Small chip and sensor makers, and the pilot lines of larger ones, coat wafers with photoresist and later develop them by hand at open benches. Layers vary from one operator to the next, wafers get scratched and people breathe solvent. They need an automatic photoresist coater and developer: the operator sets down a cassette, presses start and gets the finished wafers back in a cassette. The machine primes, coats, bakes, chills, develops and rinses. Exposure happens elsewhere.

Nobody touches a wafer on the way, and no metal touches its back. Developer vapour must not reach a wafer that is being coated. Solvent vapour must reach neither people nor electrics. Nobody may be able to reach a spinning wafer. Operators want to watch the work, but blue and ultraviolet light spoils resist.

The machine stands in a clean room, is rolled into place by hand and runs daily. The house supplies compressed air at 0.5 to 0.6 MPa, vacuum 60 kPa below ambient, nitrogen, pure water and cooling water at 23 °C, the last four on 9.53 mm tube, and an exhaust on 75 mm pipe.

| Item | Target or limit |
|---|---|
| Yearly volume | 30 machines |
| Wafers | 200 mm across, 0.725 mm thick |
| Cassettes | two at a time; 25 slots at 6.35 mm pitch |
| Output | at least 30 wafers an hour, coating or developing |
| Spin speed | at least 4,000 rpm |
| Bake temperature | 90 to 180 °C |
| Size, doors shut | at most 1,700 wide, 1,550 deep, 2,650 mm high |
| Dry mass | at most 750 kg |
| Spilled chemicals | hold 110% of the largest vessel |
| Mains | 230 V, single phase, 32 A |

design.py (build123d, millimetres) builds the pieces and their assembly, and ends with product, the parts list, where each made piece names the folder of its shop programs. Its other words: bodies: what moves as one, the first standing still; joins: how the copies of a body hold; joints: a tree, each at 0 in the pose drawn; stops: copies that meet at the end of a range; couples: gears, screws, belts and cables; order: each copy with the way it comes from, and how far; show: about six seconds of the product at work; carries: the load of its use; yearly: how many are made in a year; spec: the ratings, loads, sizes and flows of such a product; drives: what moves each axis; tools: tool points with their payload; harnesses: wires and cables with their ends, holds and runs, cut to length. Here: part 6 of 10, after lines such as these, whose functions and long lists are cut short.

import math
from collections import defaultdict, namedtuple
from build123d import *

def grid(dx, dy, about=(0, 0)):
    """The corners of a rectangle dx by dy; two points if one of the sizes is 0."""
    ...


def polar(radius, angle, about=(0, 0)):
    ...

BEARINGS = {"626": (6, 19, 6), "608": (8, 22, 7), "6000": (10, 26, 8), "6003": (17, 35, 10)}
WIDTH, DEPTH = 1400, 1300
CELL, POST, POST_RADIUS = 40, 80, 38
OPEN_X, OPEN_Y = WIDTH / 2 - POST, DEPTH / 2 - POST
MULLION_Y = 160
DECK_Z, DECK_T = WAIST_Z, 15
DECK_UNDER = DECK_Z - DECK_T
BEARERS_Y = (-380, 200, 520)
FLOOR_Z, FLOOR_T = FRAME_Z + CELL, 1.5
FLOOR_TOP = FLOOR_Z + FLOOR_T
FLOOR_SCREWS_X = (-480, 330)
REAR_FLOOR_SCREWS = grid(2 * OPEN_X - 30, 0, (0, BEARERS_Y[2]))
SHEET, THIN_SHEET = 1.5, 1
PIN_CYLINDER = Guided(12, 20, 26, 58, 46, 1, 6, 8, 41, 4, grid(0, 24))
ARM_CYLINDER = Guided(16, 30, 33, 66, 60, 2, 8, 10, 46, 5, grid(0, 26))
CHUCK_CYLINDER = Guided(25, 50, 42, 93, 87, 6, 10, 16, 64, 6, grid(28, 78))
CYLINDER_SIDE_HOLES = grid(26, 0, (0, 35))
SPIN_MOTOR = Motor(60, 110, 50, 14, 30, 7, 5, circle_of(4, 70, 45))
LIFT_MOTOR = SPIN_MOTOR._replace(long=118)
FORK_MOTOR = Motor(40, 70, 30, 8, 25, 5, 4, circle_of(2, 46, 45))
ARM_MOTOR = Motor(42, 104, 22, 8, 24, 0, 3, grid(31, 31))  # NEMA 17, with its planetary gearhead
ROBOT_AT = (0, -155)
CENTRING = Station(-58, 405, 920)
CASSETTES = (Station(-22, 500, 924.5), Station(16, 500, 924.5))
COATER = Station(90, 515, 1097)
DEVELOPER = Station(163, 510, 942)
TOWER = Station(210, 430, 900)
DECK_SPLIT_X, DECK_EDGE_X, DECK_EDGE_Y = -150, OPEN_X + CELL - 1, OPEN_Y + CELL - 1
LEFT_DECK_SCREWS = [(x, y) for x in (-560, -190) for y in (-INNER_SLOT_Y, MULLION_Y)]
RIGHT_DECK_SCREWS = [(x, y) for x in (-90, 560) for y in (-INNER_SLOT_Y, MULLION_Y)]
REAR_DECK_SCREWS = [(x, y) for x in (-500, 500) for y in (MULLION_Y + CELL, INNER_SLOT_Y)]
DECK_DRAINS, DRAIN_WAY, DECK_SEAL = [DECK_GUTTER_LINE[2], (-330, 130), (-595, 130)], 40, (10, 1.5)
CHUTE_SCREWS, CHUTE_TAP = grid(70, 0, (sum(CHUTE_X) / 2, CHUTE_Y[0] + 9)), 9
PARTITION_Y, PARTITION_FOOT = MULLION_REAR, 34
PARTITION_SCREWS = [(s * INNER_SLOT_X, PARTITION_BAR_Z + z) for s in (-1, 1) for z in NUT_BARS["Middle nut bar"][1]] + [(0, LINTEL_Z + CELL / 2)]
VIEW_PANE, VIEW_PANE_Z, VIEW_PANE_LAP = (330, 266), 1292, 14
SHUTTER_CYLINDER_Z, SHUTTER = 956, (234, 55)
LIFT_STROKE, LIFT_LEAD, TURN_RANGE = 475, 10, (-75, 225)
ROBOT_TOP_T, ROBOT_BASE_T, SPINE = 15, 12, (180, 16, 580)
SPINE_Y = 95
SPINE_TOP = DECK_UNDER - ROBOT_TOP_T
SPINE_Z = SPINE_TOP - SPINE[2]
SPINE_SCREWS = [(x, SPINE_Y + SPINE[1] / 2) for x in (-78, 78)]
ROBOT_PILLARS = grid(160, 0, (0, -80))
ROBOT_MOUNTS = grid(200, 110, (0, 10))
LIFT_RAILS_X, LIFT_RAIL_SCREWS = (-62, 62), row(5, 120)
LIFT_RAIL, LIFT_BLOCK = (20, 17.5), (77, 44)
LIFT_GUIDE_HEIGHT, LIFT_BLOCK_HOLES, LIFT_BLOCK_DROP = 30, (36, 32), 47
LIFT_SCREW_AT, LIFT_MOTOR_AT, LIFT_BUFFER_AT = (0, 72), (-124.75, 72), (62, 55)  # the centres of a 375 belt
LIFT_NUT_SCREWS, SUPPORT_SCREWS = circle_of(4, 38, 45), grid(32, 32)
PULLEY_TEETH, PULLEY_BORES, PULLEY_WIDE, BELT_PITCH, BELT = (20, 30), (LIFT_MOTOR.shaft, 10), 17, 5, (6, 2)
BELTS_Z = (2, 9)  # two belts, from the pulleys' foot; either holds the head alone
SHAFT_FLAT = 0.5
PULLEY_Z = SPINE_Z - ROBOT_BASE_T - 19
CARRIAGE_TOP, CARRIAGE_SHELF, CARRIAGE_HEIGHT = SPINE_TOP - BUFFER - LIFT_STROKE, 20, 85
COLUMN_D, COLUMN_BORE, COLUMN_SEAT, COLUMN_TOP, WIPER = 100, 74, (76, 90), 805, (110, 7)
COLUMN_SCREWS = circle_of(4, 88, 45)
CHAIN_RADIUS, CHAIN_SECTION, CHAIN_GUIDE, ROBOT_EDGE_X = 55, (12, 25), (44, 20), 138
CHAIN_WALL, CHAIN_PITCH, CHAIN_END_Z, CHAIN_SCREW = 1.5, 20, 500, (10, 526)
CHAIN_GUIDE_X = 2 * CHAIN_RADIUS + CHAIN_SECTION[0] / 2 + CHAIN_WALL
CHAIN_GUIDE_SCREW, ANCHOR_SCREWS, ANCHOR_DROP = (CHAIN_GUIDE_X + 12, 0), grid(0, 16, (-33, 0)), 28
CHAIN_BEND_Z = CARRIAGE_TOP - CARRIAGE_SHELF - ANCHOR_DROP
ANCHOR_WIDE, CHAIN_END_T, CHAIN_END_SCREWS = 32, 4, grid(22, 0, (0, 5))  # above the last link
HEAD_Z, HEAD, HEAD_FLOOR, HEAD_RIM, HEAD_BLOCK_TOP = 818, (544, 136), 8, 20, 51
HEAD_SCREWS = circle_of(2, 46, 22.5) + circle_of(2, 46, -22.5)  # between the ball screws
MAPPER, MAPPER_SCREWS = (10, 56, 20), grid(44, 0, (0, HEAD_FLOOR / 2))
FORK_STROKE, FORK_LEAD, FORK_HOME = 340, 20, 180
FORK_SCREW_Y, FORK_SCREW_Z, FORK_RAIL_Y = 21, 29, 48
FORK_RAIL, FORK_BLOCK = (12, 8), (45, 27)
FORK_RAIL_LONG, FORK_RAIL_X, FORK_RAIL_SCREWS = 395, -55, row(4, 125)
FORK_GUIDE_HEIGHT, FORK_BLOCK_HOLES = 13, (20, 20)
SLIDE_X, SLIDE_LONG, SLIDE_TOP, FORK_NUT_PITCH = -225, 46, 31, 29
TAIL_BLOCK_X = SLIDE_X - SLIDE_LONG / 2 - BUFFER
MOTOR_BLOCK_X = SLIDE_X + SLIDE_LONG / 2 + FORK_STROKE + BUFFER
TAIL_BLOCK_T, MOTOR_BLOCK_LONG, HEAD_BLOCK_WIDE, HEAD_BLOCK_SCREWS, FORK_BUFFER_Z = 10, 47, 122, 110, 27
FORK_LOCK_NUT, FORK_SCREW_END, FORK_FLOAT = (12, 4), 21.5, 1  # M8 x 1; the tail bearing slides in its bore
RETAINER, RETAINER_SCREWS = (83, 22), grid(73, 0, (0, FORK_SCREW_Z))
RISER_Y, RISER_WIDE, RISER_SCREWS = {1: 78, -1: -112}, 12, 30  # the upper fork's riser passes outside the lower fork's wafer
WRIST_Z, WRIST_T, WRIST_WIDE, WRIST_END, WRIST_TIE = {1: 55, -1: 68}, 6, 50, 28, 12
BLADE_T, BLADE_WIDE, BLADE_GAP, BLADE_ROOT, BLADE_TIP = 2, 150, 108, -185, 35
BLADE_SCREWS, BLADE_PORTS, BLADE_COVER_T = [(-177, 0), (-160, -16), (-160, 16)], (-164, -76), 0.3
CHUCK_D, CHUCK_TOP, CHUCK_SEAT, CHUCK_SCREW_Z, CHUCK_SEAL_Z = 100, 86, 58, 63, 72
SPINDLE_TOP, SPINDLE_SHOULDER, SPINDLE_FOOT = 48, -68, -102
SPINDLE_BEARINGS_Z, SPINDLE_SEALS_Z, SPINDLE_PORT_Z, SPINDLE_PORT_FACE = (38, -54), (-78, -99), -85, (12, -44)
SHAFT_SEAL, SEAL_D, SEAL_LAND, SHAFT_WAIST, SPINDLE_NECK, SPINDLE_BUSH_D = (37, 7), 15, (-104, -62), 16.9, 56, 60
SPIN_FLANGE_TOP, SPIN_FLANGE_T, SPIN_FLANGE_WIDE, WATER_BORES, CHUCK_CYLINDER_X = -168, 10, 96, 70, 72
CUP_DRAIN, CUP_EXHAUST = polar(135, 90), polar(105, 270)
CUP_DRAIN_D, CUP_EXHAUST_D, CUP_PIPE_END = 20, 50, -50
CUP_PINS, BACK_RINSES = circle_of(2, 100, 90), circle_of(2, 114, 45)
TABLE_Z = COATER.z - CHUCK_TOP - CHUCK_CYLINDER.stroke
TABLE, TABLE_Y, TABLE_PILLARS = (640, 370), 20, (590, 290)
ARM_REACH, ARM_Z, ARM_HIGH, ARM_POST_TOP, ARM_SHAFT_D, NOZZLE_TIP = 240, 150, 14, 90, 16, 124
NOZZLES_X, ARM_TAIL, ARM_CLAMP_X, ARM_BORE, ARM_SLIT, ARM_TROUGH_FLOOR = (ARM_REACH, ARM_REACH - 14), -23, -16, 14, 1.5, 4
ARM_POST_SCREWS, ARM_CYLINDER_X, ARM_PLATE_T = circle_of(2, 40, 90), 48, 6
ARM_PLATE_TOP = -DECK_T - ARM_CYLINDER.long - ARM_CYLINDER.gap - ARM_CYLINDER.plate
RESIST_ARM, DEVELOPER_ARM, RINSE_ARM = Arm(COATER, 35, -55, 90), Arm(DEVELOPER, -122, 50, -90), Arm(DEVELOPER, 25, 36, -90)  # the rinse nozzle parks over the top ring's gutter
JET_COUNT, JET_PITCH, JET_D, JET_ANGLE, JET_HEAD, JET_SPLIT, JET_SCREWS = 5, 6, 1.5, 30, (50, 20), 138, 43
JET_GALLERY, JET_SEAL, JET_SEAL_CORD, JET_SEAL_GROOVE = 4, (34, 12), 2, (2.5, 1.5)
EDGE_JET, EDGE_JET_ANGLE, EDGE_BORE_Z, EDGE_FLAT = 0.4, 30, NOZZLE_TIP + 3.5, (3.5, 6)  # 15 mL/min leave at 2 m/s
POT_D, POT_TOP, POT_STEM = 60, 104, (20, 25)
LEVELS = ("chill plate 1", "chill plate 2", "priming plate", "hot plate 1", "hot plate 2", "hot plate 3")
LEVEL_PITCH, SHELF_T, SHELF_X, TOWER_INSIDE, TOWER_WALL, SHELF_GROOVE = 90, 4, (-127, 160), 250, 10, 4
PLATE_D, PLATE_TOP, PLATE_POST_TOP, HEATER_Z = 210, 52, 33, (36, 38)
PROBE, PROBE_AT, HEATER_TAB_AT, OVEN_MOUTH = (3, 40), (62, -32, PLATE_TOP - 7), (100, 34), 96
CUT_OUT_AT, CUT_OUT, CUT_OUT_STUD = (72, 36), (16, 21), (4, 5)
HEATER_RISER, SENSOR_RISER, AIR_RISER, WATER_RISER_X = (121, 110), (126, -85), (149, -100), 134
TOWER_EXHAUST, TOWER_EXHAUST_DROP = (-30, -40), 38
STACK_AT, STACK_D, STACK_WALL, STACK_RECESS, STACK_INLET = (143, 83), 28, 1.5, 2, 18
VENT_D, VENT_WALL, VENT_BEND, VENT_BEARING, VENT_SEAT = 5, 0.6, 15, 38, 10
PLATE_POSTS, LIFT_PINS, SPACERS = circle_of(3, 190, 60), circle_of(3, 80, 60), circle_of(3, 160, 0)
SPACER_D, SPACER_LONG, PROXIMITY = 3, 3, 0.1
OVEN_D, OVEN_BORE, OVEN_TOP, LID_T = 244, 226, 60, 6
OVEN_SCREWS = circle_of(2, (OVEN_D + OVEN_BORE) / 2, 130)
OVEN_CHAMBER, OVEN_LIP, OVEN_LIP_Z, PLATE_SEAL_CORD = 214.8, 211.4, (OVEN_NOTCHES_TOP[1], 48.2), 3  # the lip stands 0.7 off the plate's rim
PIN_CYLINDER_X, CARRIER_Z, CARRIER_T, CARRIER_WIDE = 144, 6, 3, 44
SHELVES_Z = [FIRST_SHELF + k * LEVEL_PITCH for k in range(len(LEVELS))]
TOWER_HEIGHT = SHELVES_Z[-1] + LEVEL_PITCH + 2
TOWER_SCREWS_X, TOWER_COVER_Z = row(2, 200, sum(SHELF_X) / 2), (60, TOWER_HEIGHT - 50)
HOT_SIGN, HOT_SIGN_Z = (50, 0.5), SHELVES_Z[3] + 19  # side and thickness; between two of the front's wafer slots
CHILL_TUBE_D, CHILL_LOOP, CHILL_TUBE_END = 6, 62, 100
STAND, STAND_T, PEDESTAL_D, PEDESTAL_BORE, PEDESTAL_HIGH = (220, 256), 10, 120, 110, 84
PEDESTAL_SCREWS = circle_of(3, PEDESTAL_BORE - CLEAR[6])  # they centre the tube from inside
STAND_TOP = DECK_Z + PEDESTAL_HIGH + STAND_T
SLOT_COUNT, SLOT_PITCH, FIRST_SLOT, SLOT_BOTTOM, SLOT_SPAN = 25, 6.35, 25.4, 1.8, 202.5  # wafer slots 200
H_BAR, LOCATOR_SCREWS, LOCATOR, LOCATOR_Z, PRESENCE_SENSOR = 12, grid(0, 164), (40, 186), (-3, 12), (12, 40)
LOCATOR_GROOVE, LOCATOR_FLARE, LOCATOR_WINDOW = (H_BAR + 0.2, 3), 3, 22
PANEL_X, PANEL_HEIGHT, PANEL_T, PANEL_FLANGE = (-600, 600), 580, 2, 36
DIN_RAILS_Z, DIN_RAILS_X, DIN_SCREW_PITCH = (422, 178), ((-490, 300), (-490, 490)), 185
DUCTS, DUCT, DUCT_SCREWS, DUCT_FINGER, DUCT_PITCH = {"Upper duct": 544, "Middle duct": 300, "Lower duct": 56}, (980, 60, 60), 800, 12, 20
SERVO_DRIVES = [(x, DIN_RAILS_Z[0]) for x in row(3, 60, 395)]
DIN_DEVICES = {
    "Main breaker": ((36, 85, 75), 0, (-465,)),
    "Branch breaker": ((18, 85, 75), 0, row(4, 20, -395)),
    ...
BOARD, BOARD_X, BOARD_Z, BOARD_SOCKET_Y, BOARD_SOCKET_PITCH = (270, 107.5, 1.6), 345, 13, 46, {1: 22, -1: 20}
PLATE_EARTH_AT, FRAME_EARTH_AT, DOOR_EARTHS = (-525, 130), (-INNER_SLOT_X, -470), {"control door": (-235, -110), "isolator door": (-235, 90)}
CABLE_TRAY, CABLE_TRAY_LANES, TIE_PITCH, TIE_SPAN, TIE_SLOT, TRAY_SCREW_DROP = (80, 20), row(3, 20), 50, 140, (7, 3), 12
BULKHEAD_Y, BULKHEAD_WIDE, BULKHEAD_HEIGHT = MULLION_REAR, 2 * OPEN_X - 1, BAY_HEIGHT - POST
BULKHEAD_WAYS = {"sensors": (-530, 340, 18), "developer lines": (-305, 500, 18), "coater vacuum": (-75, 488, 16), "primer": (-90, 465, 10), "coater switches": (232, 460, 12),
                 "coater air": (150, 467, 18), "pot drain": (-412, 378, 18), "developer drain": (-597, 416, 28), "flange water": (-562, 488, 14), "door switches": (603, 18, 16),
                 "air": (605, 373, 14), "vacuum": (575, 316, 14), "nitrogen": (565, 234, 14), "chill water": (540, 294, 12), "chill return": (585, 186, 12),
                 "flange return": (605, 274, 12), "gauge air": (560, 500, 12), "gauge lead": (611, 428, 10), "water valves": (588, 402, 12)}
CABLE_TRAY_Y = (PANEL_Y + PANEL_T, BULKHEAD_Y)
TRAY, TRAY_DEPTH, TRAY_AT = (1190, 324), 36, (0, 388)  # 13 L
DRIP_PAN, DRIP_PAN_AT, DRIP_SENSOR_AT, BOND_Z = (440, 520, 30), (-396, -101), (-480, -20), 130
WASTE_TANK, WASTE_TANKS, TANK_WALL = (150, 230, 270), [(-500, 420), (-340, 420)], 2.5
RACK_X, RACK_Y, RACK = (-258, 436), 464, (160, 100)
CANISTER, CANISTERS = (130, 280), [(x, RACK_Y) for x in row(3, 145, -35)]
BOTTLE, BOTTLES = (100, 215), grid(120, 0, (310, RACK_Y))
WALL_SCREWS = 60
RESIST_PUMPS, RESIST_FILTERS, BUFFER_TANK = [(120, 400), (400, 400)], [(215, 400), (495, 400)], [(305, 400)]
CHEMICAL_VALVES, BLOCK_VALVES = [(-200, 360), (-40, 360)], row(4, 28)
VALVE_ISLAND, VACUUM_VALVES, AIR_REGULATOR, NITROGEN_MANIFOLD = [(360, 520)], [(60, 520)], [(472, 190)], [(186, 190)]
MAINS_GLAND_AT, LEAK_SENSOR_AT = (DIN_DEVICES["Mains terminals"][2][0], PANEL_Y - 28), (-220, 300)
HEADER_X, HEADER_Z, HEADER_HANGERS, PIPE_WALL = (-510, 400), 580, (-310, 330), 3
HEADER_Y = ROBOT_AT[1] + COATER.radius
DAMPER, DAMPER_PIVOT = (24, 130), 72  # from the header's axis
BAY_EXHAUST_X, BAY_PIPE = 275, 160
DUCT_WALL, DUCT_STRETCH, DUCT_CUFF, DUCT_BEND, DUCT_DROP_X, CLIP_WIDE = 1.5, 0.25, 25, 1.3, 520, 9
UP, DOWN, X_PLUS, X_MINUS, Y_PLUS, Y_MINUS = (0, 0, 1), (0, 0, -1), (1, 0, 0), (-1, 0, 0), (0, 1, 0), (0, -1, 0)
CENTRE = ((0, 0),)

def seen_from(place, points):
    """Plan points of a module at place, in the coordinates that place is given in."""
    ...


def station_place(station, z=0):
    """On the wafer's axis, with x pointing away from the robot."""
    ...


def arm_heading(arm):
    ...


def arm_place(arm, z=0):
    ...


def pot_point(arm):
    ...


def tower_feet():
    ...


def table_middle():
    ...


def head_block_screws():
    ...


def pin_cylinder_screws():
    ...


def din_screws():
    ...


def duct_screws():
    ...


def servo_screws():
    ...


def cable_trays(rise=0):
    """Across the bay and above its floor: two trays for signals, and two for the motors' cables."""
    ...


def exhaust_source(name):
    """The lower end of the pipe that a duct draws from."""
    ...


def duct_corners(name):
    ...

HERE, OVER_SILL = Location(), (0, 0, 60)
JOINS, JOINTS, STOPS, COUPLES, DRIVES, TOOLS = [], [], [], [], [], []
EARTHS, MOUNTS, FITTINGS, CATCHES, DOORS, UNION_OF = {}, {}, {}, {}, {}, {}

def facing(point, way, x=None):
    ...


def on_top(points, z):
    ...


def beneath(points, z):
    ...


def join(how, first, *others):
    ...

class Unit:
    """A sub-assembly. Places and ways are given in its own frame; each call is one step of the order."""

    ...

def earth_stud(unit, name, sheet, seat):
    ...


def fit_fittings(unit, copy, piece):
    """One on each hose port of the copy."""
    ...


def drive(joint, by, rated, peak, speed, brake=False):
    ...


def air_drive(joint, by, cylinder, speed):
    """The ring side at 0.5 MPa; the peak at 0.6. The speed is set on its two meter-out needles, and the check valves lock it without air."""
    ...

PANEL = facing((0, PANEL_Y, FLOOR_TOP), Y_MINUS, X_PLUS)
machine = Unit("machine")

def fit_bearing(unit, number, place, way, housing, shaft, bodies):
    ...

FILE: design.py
def robot_lift():
    unit, carriage, base = Unit("robot lift", Pos(*ROBOT_AT)), Unit("lift carriage", Pos(*ROBOT_AT), "lift"), Unit("robot base", Pos(*ROBOT_AT))
    unit.put("Robot spine", Pos(0, 0, SPINE_Z))
    rails, blocks = ([facing((x, SPINE_Y, z), Y_MINUS, UP) for x in LIFT_RAILS_X] for z in (SPINE_Z + SPINE[2] / 2, CARRIAGE_TOP - LIFT_BLOCK_DROP))
    unit.put_all("Lift rail", rails, Y_MINUS)
    unit.screws("Cap screw M5x20", [rail * Pos(x, 0, LIFT_RAIL[1] / 2) for rail in rails for x in LIFT_RAIL_SCREWS])
    unit.put_all("Lift guide block", blocks, DOWN, "lift")

    shelf_under = CARRIAGE_TOP - CARRIAGE_SHELF
    shelf = carriage.put("Lift carriage", Pos(0, 0, CARRIAGE_TOP))
    screw, nut = carriage.pair("Lift ball screw", "Lift ball nut", Pos(*LIFT_SCREW_AT, SPINE_Z), DOWN, ("lift screw", "lift"), Pos(0, 0, shelf_under - SPINE_Z), travel=SPINE[2] + 20)
    carriage.screws("Cap screw M5x20", beneath(seen_from(Pos(*LIFT_SCREW_AT), LIFT_NUT_SCREWS), shelf_under - 10))
    carriage.put("Robot column", Pos(0, 0, CARRIAGE_TOP), travel=SPINE[2])
    carriage.screws("Cap screw M5x30", beneath(COLUMN_SCREWS, shelf_under))
    carriage.put("Chain anchor", Pos(0, 0, shelf_under), DOWN)
    carriage.screws("Button screw M4x8", beneath(ANCHOR_SCREWS, shelf_under - PANEL_T))
    actuator = carriage.pair("Turn actuator case", "Turn actuator output", Pos(0, 0, COLUMN_TOP), bodies=("lift", "turn"))
    carriage.screws("Countersunk screw M5x16", on_top(COLUMN_SCREWS, COLUMN_TOP + 8))
    unit.take(carriage, Y_MINUS)
    unit.screws("Cap screw M5x25", [b * p for b in blocks for p in on_top(grid(*LIFT_BLOCK_HOLES), LIFT_GUIDE_HEIGHT + 20)], "lift")

    base.put("Robot base", Pos(0, 0, SPINE_Z))
    low_stop = base.put("Lift buffer", Pos(*LIFT_BUFFER_AT, SPINE_Z))
    race = base.pair("Screw support housing", "Screw support race", Pos(*LIFT_SCREW_AT, SPINE_Z), bodies=("frame", "lift screw"))[1]
    base.screws("Cap screw M4x20", on_top(seen_from(Pos(*LIFT_SCREW_AT), SUPPORT_SCREWS), SPINE_Z + 10))
    motor = base.pair("Lift motor case", "Lift motor shaft", beneath([LIFT_MOTOR_AT], SPINE_Z)[0], bodies=("frame", "lift motor"))
    base.put("Motor nut plate", Pos(*LIFT_MOTOR_AT, SPINE_Z - ROBOT_BASE_T), DOWN)
    base.screws("Cap screw M5x20", on_top(seen_from(Pos(*LIFT_MOTOR_AT), LIFT_MOTOR.holes), SPINE_Z + LIFT_MOTOR.flange))
    unit.take(base, DOWN)
    unit.put_all("Robot pillar", on_top(ROBOT_PILLARS, SPINE_Z), Y_MINUS)
    unit.screws("Cap screw M6x25", beneath(SPINE_SCREWS + ROBOT_PILLARS, SPINE_Z - ROBOT_BASE_T))
    join("press", screw, unit.pair("Bearing 6000 outer ring", "Bearing 6000 inner ring", Pos(*LIFT_SCREW_AT, SPINE_TOP), UP, ("frame", "lift screw"))[1])
    top = Unit("robot top", unit.at)
    top.put("Robot top", Pos(0, 0, DECK_UNDER))
    high_stop = top.put("Lift buffer", beneath([LIFT_BUFFER_AT], SPINE_TOP)[0], DOWN)
    unit.take(top)
    unit.screws("Cap screw M6x20", on_top(SPINE_SCREWS + ROBOT_PILLARS, DECK_UNDER - 7))
    unit.put("Chain guide", facing((CHAIN_GUIDE_X, 0, SPINE_Z + SPINE[2] / 2), X_MINUS, Y_MINUS), X_PLUS)
    unit.screws("Button screw M4x8", on_top([CHAIN_GUIDE_SCREW], SPINE_Z + PANEL_T) + beneath([CHAIN_GUIDE_SCREW], SPINE_TOP - PANEL_T))
    unit.pair("Energy chain", "Chain end", HERE, bodies=(None, "lift"), shift=Pos(0, 0, CHAIN_BEND_Z), in_place="threaded")
    unit.screws("Button screw M4x6", [facing((-CHAIN_SECTION[0] / 2 - PANEL_T - CHAIN_END_T, y, CHAIN_BEND_Z + z), X_MINUS) for y, z in CHAIN_END_SCREWS], "lift")
    unit.screws("Button screw M4x6", [facing((CHAIN_GUIDE_X - CHAIN_WALL, *CHAIN_SCREW), X_MINUS)])
    small = unit.put("Motor pulley", Pos(*LIFT_MOTOR_AT, PULLEY_Z), DOWN, "lift motor")
    large = unit.put("Screw pulley", Pos(*LIFT_SCREW_AT, PULLEY_Z), DOWN, "lift screw")
    for (x, y), bore, body in zip((LIFT_MOTOR_AT, LIFT_SCREW_AT), PULLEY_BORES, ("lift motor", "lift screw")):
        unit.screws("Set screw M4x5", [facing((x + bore / 2 - SHAFT_FLAT + 5, y, PULLEY_Z + PULLEY_WIDE / 2), X_PLUS)], body)
    belts = [unit.put("Lift belt", Pos(0, 0, PULLEY_Z + z), in_place="wound") for z in BELTS_Z]
    join("press", screw, race)

    unit.joint("lift", "slide", (0, 0, CARRIAGE_TOP), UP, (0, LIFT_STROKE), stops=[(shelf, low_stop), (shelf, high_stop)])
    unit.joint("lift screw", "hinge", (*LIFT_SCREW_AT, SPINE_Z), UP)
    unit.joint("lift motor", "hinge", (*LIFT_MOTOR_AT, SPINE_Z), UP)
    unit.joint("turn", "hinge", (0, 0, COLUMN_TOP), UP, TURN_RANGE, on="lift")
    COUPLES.append({"follows": "lift screw", "drive": "lift", "ratio": -360 / LIFT_LEAD, "between": [screw, nut], "unit": True})
    COUPLES.extend({"follows": "lift motor", "drive": "lift screw", "between": [small, large], "belt": belt} for belt in belts)
    drive("lift", motor, 540, 1600, 330, brake=True)  # 0.64 N m x 1.5 on a lead of 10, at 90%
    drive("turn", actuator, 7, 28, 180)
    return unit


FORKS = {1: "Lower", -1: "Upper"}


def fork_level(side):
    return HEAD_Z + WRIST_Z[side] + WRIST_T + BLADE_T


def fork_drives(at):
    """Each screw is located by its bearing in the motor block, whose rings are both clamped; its tail bearing floats."""
    unit, tail = Unit("fork drives", at, "turn"), Unit("head tail", at, "turn")
    motor_block, axes = unit.put("Head motor block", Pos(MOTOR_BLOCK_X, 0)), {side: facing((0, side * FORK_SCREW_Y, FORK_SCREW_Z), X_PLUS, Y_PLUS) for side in FORKS}
    tail.put("Head tail block", Pos(TAIL_BLOCK_X, 0))
    for k, (side, word) in enumerate(FORKS.items(), 1):
        fit_bearing(unit, "608", axes[side] * Pos(0, 0, MOTOR_BLOCK_X), X_MINUS, motor_block, f"Fork ball screw-{k}", ("turn", f"{word.lower()} fork screw"))
    retainer, lock_x = facing((MOTOR_BLOCK_X, 0, 0), X_MINUS, Y_MINUS), MOTOR_BLOCK_X + BEARINGS["608"][2]
    unit.put("Bearing retainer", retainer, X_MINUS)
    unit.screws("Button screw M3x6", [retainer * p for p in on_top(RETAINER_SCREWS, SHEET)])
    for side, word in FORKS.items():
        fork, rotor, axis = f"{word.lower()} fork", f"{word.lower()} fork screw", axes[side]
        nut_x, motor_x = SLIDE_X + SLIDE_LONG / 2, MOTOR_BLOCK_X + MOTOR_BLOCK_LONG
        runner = Unit(f"{fork} slide", at, fork)
        slide = runner.put(f"{word} fork slide", Pos(SLIDE_X, 0))
        screw, nut = runner.pair("Fork ball screw", "Fork ball nut", axis * Pos(0, 0, TAIL_BLOCK_X), X_PLUS, (rotor, fork), Pos(0, 0, nut_x - TAIL_BLOCK_X))
        runner.screws("Cap screw M3x10", [axis * p for p in on_top(grid(0, FORK_NUT_PITCH), nut_x + 5)])
        stops = [(slide, part.put("Buffer", facing((x, side * FORK_RAIL_Y, FORK_BUFFER_Z), way), way)) for part, x, way in ((tail, TAIL_BLOCK_X, X_PLUS), (unit, MOTOR_BLOCK_X, X_MINUS))]
        join("press", screw, runner.pair("Bearing 626 outer ring", "Bearing 626 inner ring", axis * Pos(0, 0, TAIL_BLOCK_X - BEARINGS["626"][2]), X_MINUS, ("turn", rotor))[1])
        unit.take(runner, X_MINUS, travel=40)
        unit.put("Fork lock nut", axis * Pos(0, 0, lock_x), X_PLUS, rotor)
        coupling = unit.put("Fork coupling", axis * Pos(0, 0, lock_x + FORK_LOCK_NUT[1] + 0.5), X_PLUS, rotor)
        motor_at = facing((motor_x, side * FORK_SCREW_Y, FORK_SCREW_Z), X_MINUS, (0, 0, side))
        motor = unit.pair("Fork motor case", "Fork motor shaft", motor_at, X_PLUS, ("turn", rotor))
        unit.screws("Cap screw M4x12", [motor_at * p for p in beneath(FORK_MOTOR.holes, -FORK_MOTOR.flange)])
        join("clamp", coupling, screw, motor[1])
        unit.joint(fork, "slide", (SLIDE_X, side * FORK_RAIL_Y, HEAD_FLOOR), X_PLUS, (0, FORK_STROKE), stops=stops, after={"lift": LIFT_STROKE})
        unit.joint(rotor, "hinge", (MOTOR_BLOCK_X, side * FORK_SCREW_Y, FORK_SCREW_Z), X_PLUS)
        COUPLES.append({"follows": rotor, "drive": fork, "ratio": -360 / FORK_LEAD, "between": [screw, nut], "unit": True})
        drive(fork, motor, 45, 135, 600)  # 0.16 N m on a lead of 20, at 90%
    unit.take(tail, X_MINUS)
    return unit


def build_head():
    head = Unit("robot head", Pos(*ROBOT_AT, HEAD_Z), "turn")
    head.put("Head base")
    rails = on_top(grid(0, 2 * FORK_RAIL_Y, (FORK_RAIL_X, 0)), HEAD_FLOOR)
    head.put_all("Fork rail", rails)
    head.screws("Cap screw M3x10", [rail * Pos(x, 0, FORK_RAIL[1] / 2) for rail in rails for x in FORK_RAIL_SCREWS])
    for side, word in FORKS.items():
        head.put("Fork guide block", Pos(SLIDE_X, side * FORK_RAIL_Y, HEAD_FLOOR), body=f"{word.lower()} fork", path=[(FORK_RAIL_LONG, 0, 0), (0, 0, 40)])
    head.take(fork_drives(head.at))
    head.screws("Countersunk screw M4x16", beneath(head_block_screws(), 0))
    for side, word in FORKS.items():
        head.screws("Cap screw M3x10", on_top(grid(*FORK_BLOCK_HOLES, (SLIDE_X, side * FORK_RAIL_Y)), SLIDE_TOP - 3.5), f"{word.lower()} fork")
    head.put("Mapping sensor", Pos(HEAD[0] / 2, 0), X_PLUS)
    head.screws("Cap screw M3x16", [facing((HEAD[0] / 2 + MAPPER[0], y, z), X_PLUS) for y, z in MAPPER_SCREWS])
    machine.take(head)
    machine.screws("Countersunk screw M4x16", [head.at * p for p in on_top(HEAD_SCREWS, HEAD_FLOOR)], "turn")
    machine.put("Head cover", head.at * Pos(0, 0, HEAD_BLOCK_TOP + THIN_SHEET), body="turn")
    machine.screws("Button screw M4x8", [head.at * p for p in on_top(head_block_screws(), HEAD_BLOCK_TOP + THIN_SHEET)], "turn")
    for side, word in FORKS.items():
        fork, top = Unit(f"{word.lower()} fork", head.at, f"{word.lower()} fork"), WRIST_Z[side] + WRIST_T
        machine.put(f"{word} fork riser", head.at * Pos(SLIDE_X, RISER_Y[side], SLIDE_TOP), body=fork.body)
        blade = fork.put("Fork blade", Pos(FORK_HOME, 0, top))
        join("glue", blade, fork.put("Blade cover", Pos(FORK_HOME, 0, top), DOWN))
        fit_fittings(fork, fork.put(f"{word} fork wrist", Pos(0, 0, WRIST_Z[side]), DOWN), "Wrist fitting")
        fork.screws("Button screw M3x8", on_top(seen_from(Pos(FORK_HOME, 0), BLADE_SCREWS), top + BLADE_T))
        machine.take(fork)
        machine.screws("Countersunk screw M4x40" if side > 0 else "Countersunk screw M4x50", [head.at * p for p in on_top(grid(RISER_SCREWS, 0, (SLIDE_X, RISER_Y[side])), top)], fork.body)
        TOOLS.append({"on": blade, "at": head.point((FORK_HOME, 0, top + BLADE_T)), "payload_kg": 0.1})


def build_stands():
    pedestals = [station_place(station, DECK_Z) for station in (*CASSETTES, CENTRING)]
    machine.put_all("Pedestal", pedestals)
    for k, station in enumerate(CASSETTES, 1):
        stand = Unit(f"cassette stand {k}", station_place(station, STAND_TOP))
        stand.put("Cassette stand")
        stand.put("Presence sensor", Pos(0, 0, LOCATOR_GROOVE[1] - PRESENCE_SENSOR[1]))  # its face is level with the floor of the groove
        stand.screws("Ring nut M12", beneath(CENTRE, -STAND_T))
        stand.put("Cassette locator")
        stand.screws("Countersunk screw M4x12", on_top(LOCATOR_SCREWS, LOCATOR_GROOVE[1]))
        machine.take(stand)
    machine.put("Centring nest", pedestals[-1] * Pos(0, 0, PEDESTAL_HIGH))
    machine.screws("Cap screw M6x100", [at * p for at in pedestals for p in on_top(PEDESTAL_SCREWS, PEDESTAL_HIGH + STAND_T - 6.5)])


# ---------------------------------------------------------------- spin units and nozzle arms
def build_spin_unit(plate, name, at):
    lift, spin = f"{name} chuck lift", f"{name} spin"
    spindle, unit, cup = Unit(f"{name} spindle", at, lift), Unit(f"{name} drive", at, lift), Unit(f"{name} cup", at)
    housing = spindle.put("Spindle housing")
    fit_fittings(spindle, housing, "Spindle fitting")
    rotor = Unit(f"{name} rotor", at, spin)
    shaft = rotor.put("Spindle shaft")
    fit_bearing(rotor, "6003", Pos(0, 0, SPINDLE_BEARINGS_Z[0]), DOWN, housing, shaft, (lift, spin))
    spindle.take(rotor)
    spindle.put("Preload spring", Pos(0, 0, SPINDLE_BEARINGS_Z[1] + 10), DOWN)
    join("press", shaft, spindle.pair("Bearing 6003 outer ring", "Bearing 6003 inner ring", Pos(0, 0, SPINDLE_BEARINGS_Z[1]), DOWN, (lift, spin))[1])
    spindle.put("Spindle lock nut", Pos(0, 0, SPINDLE_BEARINGS_Z[1] - 5), DOWN, spin)
    for place in on_top(CENTRE, SPINDLE_SEALS_Z[0]) + beneath(CENTRE, SPINDLE_SEALS_Z[1] + SHAFT_SEAL[1]):  # back to back: the air presses both lips on
        join("press", housing, spindle.put("Shaft seal", place, DOWN))
    spindle.put("Chuck O ring", Pos(0, 0, CHUCK_SEAL_Z), body=spin)
    coupling = spindle.put("Spindle coupling", Pos(0, 0, SPIN_FLANGE_TOP + 4), DOWN, spin)

    motor_z, cylinder_at = SPIN_FLANGE_TOP - SPIN_FLANGE_T, facing((CHUCK_CYLINDER_X, 0, -DECK_T), DOWN, X_PLUS)
    fit_fittings(unit, unit.put("Spin motor flange", Pos(0, 0, SPIN_FLANGE_TOP)), "Spindle fitting")
    unit.screws("Set screw M5x5", [facing((-SPIN_FLANGE_WIDE / 2, -WATER_BORES / 2, SPIN_FLANGE_TOP - SPIN_FLANGE_T / 2), X_MINUS)])  # with thread sealant
    unit.put("Motor adaptor")
    motor = unit.pair("Spin motor case", "Spin motor shaft", Pos(0, 0, motor_z), DOWN, (lift, spin))
    unit.take(spindle)
    unit.screws("Cap screw M5x100", beneath(SPIN_MOTOR.holes, motor_z - SPIN_MOTOR.flange))
    cylinder = unit.pair("Chuck cylinder body", "Chuck cylinder rods", cylinder_at, X_PLUS, ("frame", lift), Pos(0, 0, CHUCK_CYLINDER.stroke))
    unit.screws("Cap screw M6x20", beneath(seen_from(cylinder_at, CHUCK_CYLINDER.holes), motor_z))
    join("clamp", coupling, shaft, motor[1])
    seat = plate.steps[0]["put"][0]
    join("press", seat, plate.put("Spindle bush", at, DOWN))
    plate.take(unit, DOWN)
    plate.screws("Cap screw M6x16", [at * p for p in on_top(seen_from(cylinder_at, CHUCK_CYLINDER.holes), -7)])

    join("press", seat, *plate.put_all("Dowel pin 6x16", [at * p for p in on_top(CUP_PINS, -10)]))
    bowl = cup.put("Bowl")
    drain = cup.put("Drain pipe", Pos(*CUP_DRAIN), DOWN)
    join("weld", bowl, drain, cup.put("Exhaust pipe", Pos(*CUP_EXHAUST), DOWN))  # hot gas
    cup.put_all("Back rinse nozzle", on_top(BACK_RINSES, 0))
    fit_fittings(cup, bowl, "Rinse fitting")
    plate.take(cup)
    join("rests", seat, bowl)
    fit_fittings(plate, drain, "Cup drain union")
    chuck = plate.put("Spin chuck", at, body=spin)
    plate.screws("Set screw M4x8", [at * facing((13.5, 0, CHUCK_SCREW_Z), X_PLUS)], spin, [cup.way((CHUCK_D / 2, 0, 0))])
    join("rests", bowl, plate.put("Air ring", at))
    join("rests", bowl, plate.put("Top ring", at))

    unit.joint(lift, "slide", (CHUCK_CYLINDER_X, 0, SPINDLE_FOOT), UP, (0, CHUCK_CYLINDER.stroke), on="frame", stops=[cylinder] * 2)
    unit.joint(spin, "hinge", (0, 0, 0), UP)
    air_drive(lift, cylinder, CHUCK_CYLINDER, 80)
    drive(spin, motor, 1.27, 3.8, 36000)
    TOOLS.append({"on": chuck, "at": unit.point((0, 0, CHUCK_TOP)), "payload_kg": 0.1})


def build_arm(plate, name, arm, z, nozzles, pot):
    lift, swing, at = f"{name} arm lift", f"{name} arm swing", arm_place(arm, z)
    parked = at * Pos(0, 0, -ARM_CYLINDER.stroke)
    unit, boom = Unit(f"{name} arm drive", parked, lift), Unit(f"{name} arm", parked * Rot(0, 0, arm_heading(arm)), swing)
    motor_z, cylinder_at = ARM_PLATE_TOP - ARM_PLATE_T, facing((ARM_CYLINDER_X, 0, ARM_CYLINDER.stroke - DECK_T), DOWN, X_PLUS)
    post = Unit(f"{name} arm post", at)
    join("press", post.put("Arm post"), post.put("Arm bush", HERE, DOWN), post.put("Arm bush", Pos(0, 0, ARM_POST_TOP - 15)))
    plate.take(post)
    plate.screws("Cap screw M4x20", [at * p for p in on_top(ARM_POST_SCREWS, 8)])
    if pot:
        stem = plate.put("Park pot", Pos(*pot_point(arm), z))
        plate.screws("Ring nut M20", beneath([pot_point(arm)], z - DECK_T))
        fit_fittings(plate, stem, "Pot drain union")
        if nozzles:
            join("press", stem, plate.put("Pot lid", Pos(*pot_point(arm), z + POT_TOP) * Rot(0, 0, arm_heading(arm))))

    unit.put("Arm motor plate", Pos(0, 0, ARM_PLATE_TOP))
    motor = unit.pair("Arm motor case", "Arm motor shaft", Pos(0, 0, motor_z), DOWN, (lift, swing))
    unit.screws("Cap screw M3x10", on_top(ARM_MOTOR.holes, ARM_PLATE_TOP))
    coupling = unit.put("Arm coupling", Pos(0, 0, ARM_PLATE_TOP + 8), UP, swing)
    shaft = unit.put("Arm shaft", body=swing)
    cylinder = unit.pair("Arm cylinder body", "Arm cylinder rods", cylinder_at, X_PLUS, ("frame", lift), Pos(0, 0, ARM_CYLINDER.stroke))
    unit.screws("Cap screw M5x12", beneath(seen_from(cylinder_at, ARM_CYLINDER.holes), motor_z))
    plate.take(unit, DOWN, travel=500)
    plate.screws("Cap screw M5x16", [at * p for p in on_top(seen_from(cylinder_at, ARM_CYLINDER.holes), -7)])

    middle = ARM_Z + ARM_HIGH / 2
    join("clamp", coupling, shaft, motor[1])
    join("clamp", shaft, boom.put("Nozzle arm", Pos(0, 0, ARM_Z)))
    if nozzles:
        outlets = [boom.put(piece, Pos(x, 0)) for piece, x in zip(nozzles, NOZZLES_X)]
    else:
        outlets = [boom.put("Developer head top", Pos(ARM_REACH, 0), DOWN)]
        boom.put("Developer head seal", Pos(ARM_REACH, 0, JET_SPLIT + JET_SEAL_GROOVE[1] / 2), DOWN)
        boom.put("Developer head jets", Pos(ARM_REACH, 0), DOWN)
        boom.screws("Cap screw M3x16", beneath(grid(JET_SCREWS, 0, (ARM_REACH, 0)), NOZZLE_TIP + 4))
    boom.screws("Set screw M4x5", [facing((x, seat + 5, middle), Y_PLUS) for x, seat, _ in zip(NOZZLES_X, (3.98, EDGE_FLAT[0]), outlets)])
    for outlet in outlets:
        fit_fittings(boom, outlet, "Dispense fitting")
    plate.take(boom)
    plate.screws("Cap screw M4x20", [boom.at * facing((ARM_CLAMP_X, 12, middle), Y_PLUS)], swing)

    unit.joint(lift, "slide", (ARM_CYLINDER_X, 0, ARM_PLATE_TOP), UP, (0, ARM_CYLINDER.stroke), on="frame", stops=[cylinder] * 2)
    unit.joint(swing, "hinge", (0, 0, motor_z), UP, (0, arm.swing), after={lift: ARM_CYLINDER.stroke})
    air_drive(lift, cylinder, ARM_CYLINDER, 60)
    drive(swing, motor, 1, 1.5, 90)  # the driver limits the torque to what the coupling bears

# ---------------------------------------------------------------- thermal tower
def thermal_module(name, at):
    unit, pins, heated, priming = Unit(name, at), f"{name} pins", not name.startswith("chill"), name.startswith("priming")
    unit.put("Thermal shelf")
    cylinder = unit.pair("Pin cylinder body", "Pin cylinder rods", Pos(PIN_CYLINDER_X, 0, SHELF_T) * Rot(0, 0, 180), bodies=("frame", pins))
    unit.screws("Countersunk screw M4x12", beneath(pin_cylinder_screws(), 0))
    unit.put("Pin carrier", body=pins)
    unit.put_all("Lift pin", on_top(LIFT_PINS, 0), body=pins)
    unit.put_all("Plate post", on_top(PLATE_POSTS, 0))
    pack = Unit(f"{name} pack", at)
    plate = pack.put("Hot plate" if heated else "Chill plate")
    join("press", plate, *pack.put_all("Proximity spacer", on_top(SPACERS, PLATE_TOP + PROXIMITY - SPACER_LONG)))
    if priming:
        join("press", plate, *pack.put_all("Pin seal", on_top(LIFT_PINS, HEATER_Z[1]), DOWN))
    if heated:
        pack.put("Heater", HERE, DOWN)
        pack.put("Heater clamp", HERE, DOWN)
        pack.put("Thermal cut-out", Pos(*CUT_OUT_AT, HEATER_Z[1]), DOWN)
    else:
        tube = pack.put("Chill tube", Pos(0, 0, PLATE_POST_TOP + CHILL_TUBE_D / 2), DOWN)
        join("glue", plate, tube)  # thermal epoxy
        fit_fittings(pack, tube, "Chill tube union")
    join("glue", plate, pack.put("Temperature probe", facing(PROBE_AT, X_PLUS), X_PLUS))  # ceramic cement, which bears the plate's heat
    unit.take(pack)
    unit.screws("Countersunk screw M4x45", beneath(PLATE_POSTS, 0))
    if heated:
        ring = unit.put("Priming ring" if priming else "Oven ring")
        unit.screws("Countersunk screw M4x12", beneath(OVEN_SCREWS, 0))
        join("glue", ring, unit.put("Oven vent", HERE, (*polar(1, VENT_BEARING), 0), travel=120))  # ceramic cement
        if priming:
            join("press", ring, unit.put("Plate seal", Pos(0, 0, OVEN_LIP_Z[1] + PLATE_SEAL_CORD / 2)))
            fit_fittings(unit, ring, "Primer fitting")
            join("press", ring, unit.put("Oven seal", Pos(0, 0, OVEN_TOP)))
        unit.put("Lid shim", Pos(PIN_CYLINDER_X, 0, OVEN_TOP), body=pins)
        unit.put("Oven lid", body=pins)
        unit.screws("Countersunk screw M4x14", on_top(pin_cylinder_screws(), OVEN_TOP + LID_T), pins)
    else:
        unit.screws("Button screw M4x8", on_top(pin_cylinder_screws(), OVEN_TOP), pins)
    unit.joint(pins, "slide", (PIN_CYLINDER_X, 0, PLATE_TOP), UP, (0, PIN_CYLINDER.stroke), stops=[cylinder] * 2)
    air_drive(pins, cylinder, PIN_CYLINDER, 30)
    return unit


def hot_sign(unit, on, face):
    """The face's y points up."""
    join("glue", on, unit.put("Hot surface sign", face * Pos(0, HOT_SIGN_Z), tuple(face.z_axis.direction)))  # self-adhesive


def build_tower(deck):
    """The modules slide in from the robot's side, and come out that way for service once they are unplugged behind the back cover.
    With the head down and side-on, the lowest follows the second: it is drawn 220, lifted one level, and taken out over the head."""
    tower, middle = Unit("thermal tower", station_place(TOWER, DECK_Z)), (TOWER_INSIDE + TOWER_WALL) / 2
    tower.put("Tower top", Pos(0, 0, TOWER_HEIGHT))
    walls = tower.put_all("Tower wall", [facing((sum(SHELF_X) / 2, s * middle, 0), UP, (s, 0, 0)) for s in (-1, 1)], DOWN)
    tower.screws("Cap screw M5x12", on_top(tower_feet(), TOWER_HEIGHT + SHELF_T))
    for wall, s in zip(walls, (-1, 1)):
        hot_sign(tower, wall, facing((sum(SHELF_X) / 2, s * (middle + TOWER_WALL / 2), 0), (0, s, 0), (-s, 0, 0)))
    join("press", "Left deck-1", deck.put("Exhaust pipe", tower.at * Pos(*TOWER_EXHAUST, -TOWER_EXHAUST_DROP), DOWN))
    basin = deck.put("Tower pan", tower.at)
    join("rests", "Left deck-1", basin)
    join("press", basin, deck.put("Heater grommet", tower.at * Pos(*HEATER_RISER)))
    deck.put("Splash chute", Pos(0, 0, DECK_UNDER), DOWN)
    deck.screws("Button screw M4x8", beneath(CHUTE_SCREWS, DECK_UNDER - THIN_SHEET))
    deck.put("Exhaust stack", tower.at * Pos(*STACK_AT))
    deck.take(tower, travel=TOWER_HEIGHT + 20)
    deck.screws("Cap screw M5x25", [tower.at * p for p in beneath(tower_feet(), -DECK_T)])
    for name, z in zip(LEVELS, SHELVES_Z):
        deck.take(thermal_module(name, tower.at * Pos(0, 0, z)), tower.way(X_MINUS))
    for piece, x, s in zip(("Tower front", "Tower back"), SHELF_X, (-1, 1)):
        face = tower.at * facing((x, 0, 0), (s, 0, 0), (0, s, 0))
        cover = deck.put(piece, face, tower.way((s, 0, 0)))
        deck.screws("Button screw M4x8", [face * Pos(y, z, SHEET) for y in (-middle, middle) for z in TOWER_COVER_Z])
        hot_sign(deck, cover, face * Pos(0, 0, SHEET))


# ---------------------------------------------------------------- decks and partition
def build_partition():
    wall, back = Unit("partition"), PARTITION_Y + SHEET
    sheet = wall.put("Partition", Pos(0, PARTITION_Y, DECK_Z))
    join("glue", sheet, wall.put("Viewing pane", facing((0, back, VIEW_PANE_Z), Y_PLUS, X_PLUS), Y_PLUS))  # bonding tape
    c = ARM_CYLINDER
    at = facing((0, PARTITION_Y - c.thick / 2, SHUTTER_CYLINDER_Z), UP, Y_PLUS)
    plate = at * Pos(0, 0, c.long + c.gap + c.plate + c.stroke)
    cylinder = wall.pair("Shutter cylinder body", "Shutter cylinder rods", at, Y_MINUS, ("frame", "shutter"), Pos(0, 0, c.stroke))
    wall.screws("Button screw M5x10", [facing((x, back, SHUTTER_CYLINDER_Z + z), Y_PLUS) for x, z in CYLINDER_SIDE_HOLES])
    wall.put("Shutter", plate, Y_MINUS, "shutter")
    wall.screws("Button screw M5x10", [plate * p for p in on_top(c.holes, SHEET)], "shutter")
    wall.joint("shutter", "slide", plate.position, UP, (-c.stroke, 0), stops=[cylinder] * 2)
    air_drive("shutter", cylinder, c, 100)
    seats = [facing((x, PARTITION_Y, z), Y_PLUS, X_PLUS if x else UP) for x, z in PARTITION_SCREWS]
    machine.hammer_nuts(5, seats[-1:])
    machine.take(wall, turn={"at": [-DECK_EDGE_X, PARTITION_Y, DECK_Z], "axis": UP, "angle": 30}, path=[(70, 0, 0), (0, DEPTH / 2, 0)])
    for seat in seats:
        machine.screws("Button screw M5x12", [seat * Pos(0, 0, SHEET)], then=[(-seat.position.X / 10, CELL, 0)])


def build_decks():
    feet = [(x, y) for x, y in LEFT_DECK_SCREWS + RIGHT_DECK_SCREWS if y == MULLION_Y]
    right, left, table = Unit("robot deck"), Unit("developer deck"), Unit("coater table")
    deck = right.put("Right deck", Pos(0, 0, DECK_Z))
    right.take(robot_lift(), DOWN)
    join("press", deck, right.put("Column wiper", Pos(*ROBOT_AT, DECK_Z - WIPER[1] - 3)))
    right.screws("Cap screw M6x20", on_top(seen_from(Pos(*ROBOT_AT), ROBOT_MOUNTS), DECK_Z - 7))
    join("glue", left.put("Left deck", Pos(0, 0, DECK_Z)), left.put("Deck seal", Pos(DECK_SPLIT_X - 0.5 + DECK_SEAL[1] / 2, 0, DECK_Z), X_PLUS))  # self-adhesive
    build_spin_unit(left, "developer", station_place(DEVELOPER, DECK_Z))
    build_arm(left, "developer", DEVELOPER_ARM, DECK_Z, nozzles=(), pot=True)
    build_arm(left, "rinse", RINSE_ARM, DECK_Z, nozzles=("Nozzle",), pot=False)
    build_tower(left)
    for deck, s, lift in ((right, 1, 30), (left, -1, DECK_T + 3)):
        machine.take(deck, path=[(0, 0, lift), (-s * 43, 0, 0), (0, -DEPTH, 0)])
    machine.screws("Cap screw M6x25", on_top(feet, DECK_Z))

    machine.put("Rear deck", Pos(0, 0, DECK_Z), Y_PLUS, travel=OPEN_Y)
    build_partition()
    machine.screws("Cap screw M6x25", on_top(REAR_DECK_SCREWS[::2], DECK_Z + SHEET))
    pillars = grid(*TABLE_PILLARS, table_middle())
    table.put("Coater table", Pos(0, 0, TABLE_Z))
    table.put_all("Table pillar", on_top(pillars, DECK_Z), DOWN)
    table.screws("Cap screw M6x20", on_top(pillars, TABLE_Z - 7))
    build_spin_unit(table, "coater", station_place(COATER, TABLE_Z))
    build_arm(table, "resist", RESIST_ARM, TABLE_Z, nozzles=("Nozzle", "Edge nozzle"), pot=True)
    machine.take(table, path=[(0, 0, 150), (0, OPEN_Y, 0)])
    machine.screws("Cap screw M6x25", beneath(pillars, DECK_UNDER))


def load_wafers():
    cassette = Unit("cassette", station_place(CASSETTES[0], STAND_TOP))
    shell = cassette.put("Cassette")
    join("rests", shell, cassette.put("Wafer", Pos(0, 0, FIRST_SLOT - SLOT_BOTTOM / 2), X_MINUS))
    machine.take(cassette, path=[(0, 0, 20), (400, 0, 0)])
    join("rests", "Cassette stand-1", shell)
    on_fork = Pos(ROBOT_AT[0] + FORK_HOME, ROBOT_AT[1], fork_level(-1))
    join("rests", "Fork blade-2", machine.put("Wafer", on_fork, body="upper fork", path=[(0, 0, 100), (0, -DEPTH / 2, 0)]))
    join("rests", "Spin chuck-2", machine.put("Wafer", station_place(COATER, COATER.z - CHUCK_CYLINDER.stroke), body="coater spin", path=[(0, 0, 120), (0, 450, 0)]))


# ---------------------------------------------------------------- lower bays
def build_floor():
    machine.put("Floor plate", Pos(0, 0, FLOOR_Z), path=[(0, 0, POST), (0, -DEPTH, 0)])
    EARTHS["vessels"] = machine.screws("Button screw M5x12", [place * Rot(0, 0, 90) for place in on_top(REAR_FLOOR_SCREWS, FLOOR_TOP)], then=[OVER_SILL])[0]
    machine.put("Mains gland", beneath([MAINS_GLAND_AT], FLOOR_Z)[0], DOWN, travel=60)
    machine.screws("Ring nut M20", on_top([MAINS_GLAND_AT], FLOOR_TOP))


def build_wet_bay():
    wall = Unit("bulkhead", Pos(0, BULKHEAD_Y, FLOOR_TOP))
    x, z, _ = BULKHEAD_WAYS["sensors"]
    join("snap", wall.put("Bulkhead"), wall.put("Bulkhead grommet", facing((x, 0, z), Y_MINUS), Y_MINUS, travel=20))
    for piece, points, s in (("Resist pump", RESIST_PUMPS, 1), ("Resist filter", RESIST_FILTERS, 1), ("Buffer tank", BUFFER_TANK, 1), ("Chemical valves", CHEMICAL_VALVES, 1),
                             ("Valve island", VALVE_ISLAND, -1), ("Vacuum valves", VACUUM_VALVES, -1), ("Air regulator", AIR_REGULATOR, -1), ("Nitrogen manifold", NITROGEN_MANIFOLD, -1)):
        places = [facing((x, max(s, 0) * PANEL_T, z), (0, s, 0), (-s, 0, 0)) for x, z in points]
        wall.put_all(piece, places, (0, s, 0))
        wall.screws("Button screw M4x6", [place * p for place in places for p in on_top(grid(WALL_SCREWS, 0), 3)])
    points = [(x, BEARERS_Y[1]) for x in FLOOR_SCREWS_X]
    machine.take(wall, path=[(0, 160, 0), (0, 0, 50), (0, OPEN_Y, 0)])
    machine.screws("Button screw M5x12", on_top(points, FLOOR_TOP + PANEL_T), then=[OVER_SILL])
    machine.screws("Button screw M5x12", beneath(points, DECK_UNDER - POST - PANEL_T))
    basin = Unit("leak tray", Pos(*TRAY_AT, FLOOR_TOP))
    tray = basin.put("Leak tray")
    for piece, x, way in (("Leak tray end", -TRAY[0] / 2 - SHEET, X_MINUS), ("Leak tray wing", TRAY[0] / 2, X_PLUS)):
        join("weld", tray, basin.put(piece, Pos(x, 0), way))  # TIG, tight all round
    join("weld", tray, basin.put("Vessel rack", Pos(-TRAY_AT[0], RACK_Y - TRAY_AT[1], SHEET)))  # TIG stitches
    machine.take(basin, path=[(0, 10, 0), (0, 0, 45), (WIDTH, 0, 0)])
    join("rests", "Floor plate-1", tray)


def stand_vessels():
    """The rack has a place for the next bottle."""
    for piece, points, over in (("Leak sensor", [LEAK_SENSOR_AT], RACK[1]), ("Waste tank", WASTE_TANKS, TRAY_DEPTH), ("Canister", CANISTERS, RACK[1]), ("Resist bottle", BOTTLES[:1], RACK[1])):
        join("rests", "Leak tray-1", *machine.put_all(piece, on_top(points, FLOOR_TOP + SHEET), path=[(0, 0, over + 10), (0, OPEN_Y, 0)]))
    basin = machine.put("Drip pan", Pos(*DRIP_PAN_AT, FLOOR_TOP), path=[OVER_SILL, (0, -DEPTH, 0)])
    join("rests", "Floor plate-1", basin)
    join("rests", basin, machine.put("Leak sensor", Pos(*DRIP_SENSOR_AT, FLOOR_TOP + SHEET), path=[OVER_SILL, (0, -DEPTH, 0)]))


def fit_duct(name, d, *spigots):
    corners = [Vector(p) for p in duct_corners(name)]
    duct = machine.put(f"{name.capitalize()} duct", in_place="threaded")
    join("press", duct, *spigots)
    for end, toward in ((corners[0], corners[1]), (corners[-1], corners[-2])):
        join("clamp", duct, machine.put(f"Duct clip {d}", facing(end, toward - end) * Pos(0, 0, DUCT_CUFF / 2), in_place="opened"))


def build_exhaust():
    header, dampers = Unit("exhaust header", Pos(0, HEADER_Y, HEADER_Z)), {}
    pipe = header.put("Exhaust header")
    for x in HEADER_HANGERS:
        join("clamp", pipe, header.put("Pipe hanger", Pos(x, 0), X_PLUS, travel=OPEN_X + 200))
    join("weld", pipe, header.put("Header plug", facing((HEADER_X[0], 0, 0), X_MINUS), X_MINUS))  # hot gas
    header.put("Exhaust switch", facing((HEADER_X[0] - 4, 0, 0), X_MINUS, UP), X_MINUS)
    for name, way, knob in (("developer", Y_MINUS, UP), ("tower", Y_MINUS, UP), ("coater", UP, Y_PLUS), ("bay", DOWN, Y_PLUS)):
        at = facing((BAY_EXHAUST_X if name == "bay" else exhaust_source(name)[0], 0, 0), way, knob)
        dampers[name], flap = header.pair("Damper body", "Damper flap", at, way, (None, f"{name} damper"))
        join("weld", pipe, dampers[name])
        header.joint(f"{name} damper", "hinge", (at * Pos(0, 0, DAMPER_PIVOT)).position, knob, (0, 90), holds_by=[flap, dampers[name]])
    join("weld", dampers.pop("bay"), header.put("Bay pipe", Pos(BAY_EXHAUST_X, 0, -DAMPER[1] - BAY_PIPE), DOWN))
    machine.take(header, path=[(0, 0, -20), (0, OPEN_Y, 0)])
    for k, (name, damper) in enumerate(dampers.items(), 1):
        fit_duct(name, CUP_EXHAUST_D, f"Exhaust pipe-{k}", damper)


def build_electrical_plate():
    plate = Unit("electrical plate", PANEL)
    sheet = plate.put("Electrical plate", Rot(-90, 0, 0))
    rails = [plate.put(piece, Pos(0, z)) for piece, z in zip(("Upper mounting rail", "Lower mounting rail"), DIN_RAILS_Z)]
    plate.step([plate.copy(piece, Pos(0, z)) for piece, z in DUCTS.items()])
    plate.put_all("Servo drive", on_top(SERVO_DRIVES, 0))
    plate.screws("Button screw M4x6", on_top(din_screws(), 1) + on_top(duct_screws() + servo_screws(), 2))
    earth_stud(plate, "plate", sheet, Pos(*PLATE_EARTH_AT) * Rot(0, 0, 90))
    for piece, (_, rail, along) in DIN_DEVICES.items():
        join("snap", rails[rail], *plate.put_all(piece, [Pos(x, DIN_RAILS_Z[rail]) for x in along]))
    (_, high, _), rail, along = DIN_DEVICES["Branch breaker"]
    comb = plate.put("Busbar", Pos(sum(along) / len(along), DIN_RAILS_Z[rail] + high / 2), path=[(0, 8, 0), (0, 0, 150)])
    join("press", comb, *[f"Branch breaker-{k + 1}" for k in range(len(along))])  # pushed into their spring terminals
    module = Unit("interlock module", PANEL * Pos(BOARD_X, DIN_RAILS_Z[1]))
    carrier = module.put("Board carrier")
    module.put("Interlock board", Pos(0, 0, BOARD_Z), X_PLUS)
    for way in (X_MINUS, X_PLUS):
        join("press", carrier, module.put("Board carrier end", facing((0, 0, 0), UP, way), way, travel=20))
    plate.take(module)
    join("snap", rails[1], carrier)
    machine.take(plate, path=[(0, -12, 0), (0, 0, 14), (0, -CELL, 0), (0, 0, 30), (0, -OPEN_Y, 0)])  # over the gland, under the chute
    machine.screws("Button screw M5x12", on_top([(x, BEARERS_Y[0]) for x in FLOOR_SCREWS_X], FLOOR_TOP + PANEL_T), then=[OVER_SILL, (0, CELL, 0)])


def tray_screws(y, way):
    return [facing((x, y, FLOOR_TOP + z), way) for x, z in cable_trays(-TRAY_SCREW_DROP)]


def fit_trays():
    """They stand out from the bulkhead until the electrical plate takes their front ends."""
    machine.put_all("Cable tray", [Pos(x, sum(CABLE_TRAY_Y) / 2, FLOOR_TOP + z) for x, z in cable_trays()[::-1]], Y_MINUS, travel=DEPTH)
    machine.screws("Button screw M4x6", tray_screws(BULKHEAD_Y - PANEL_T, Y_MINUS), then=[(0, 0, -30)])
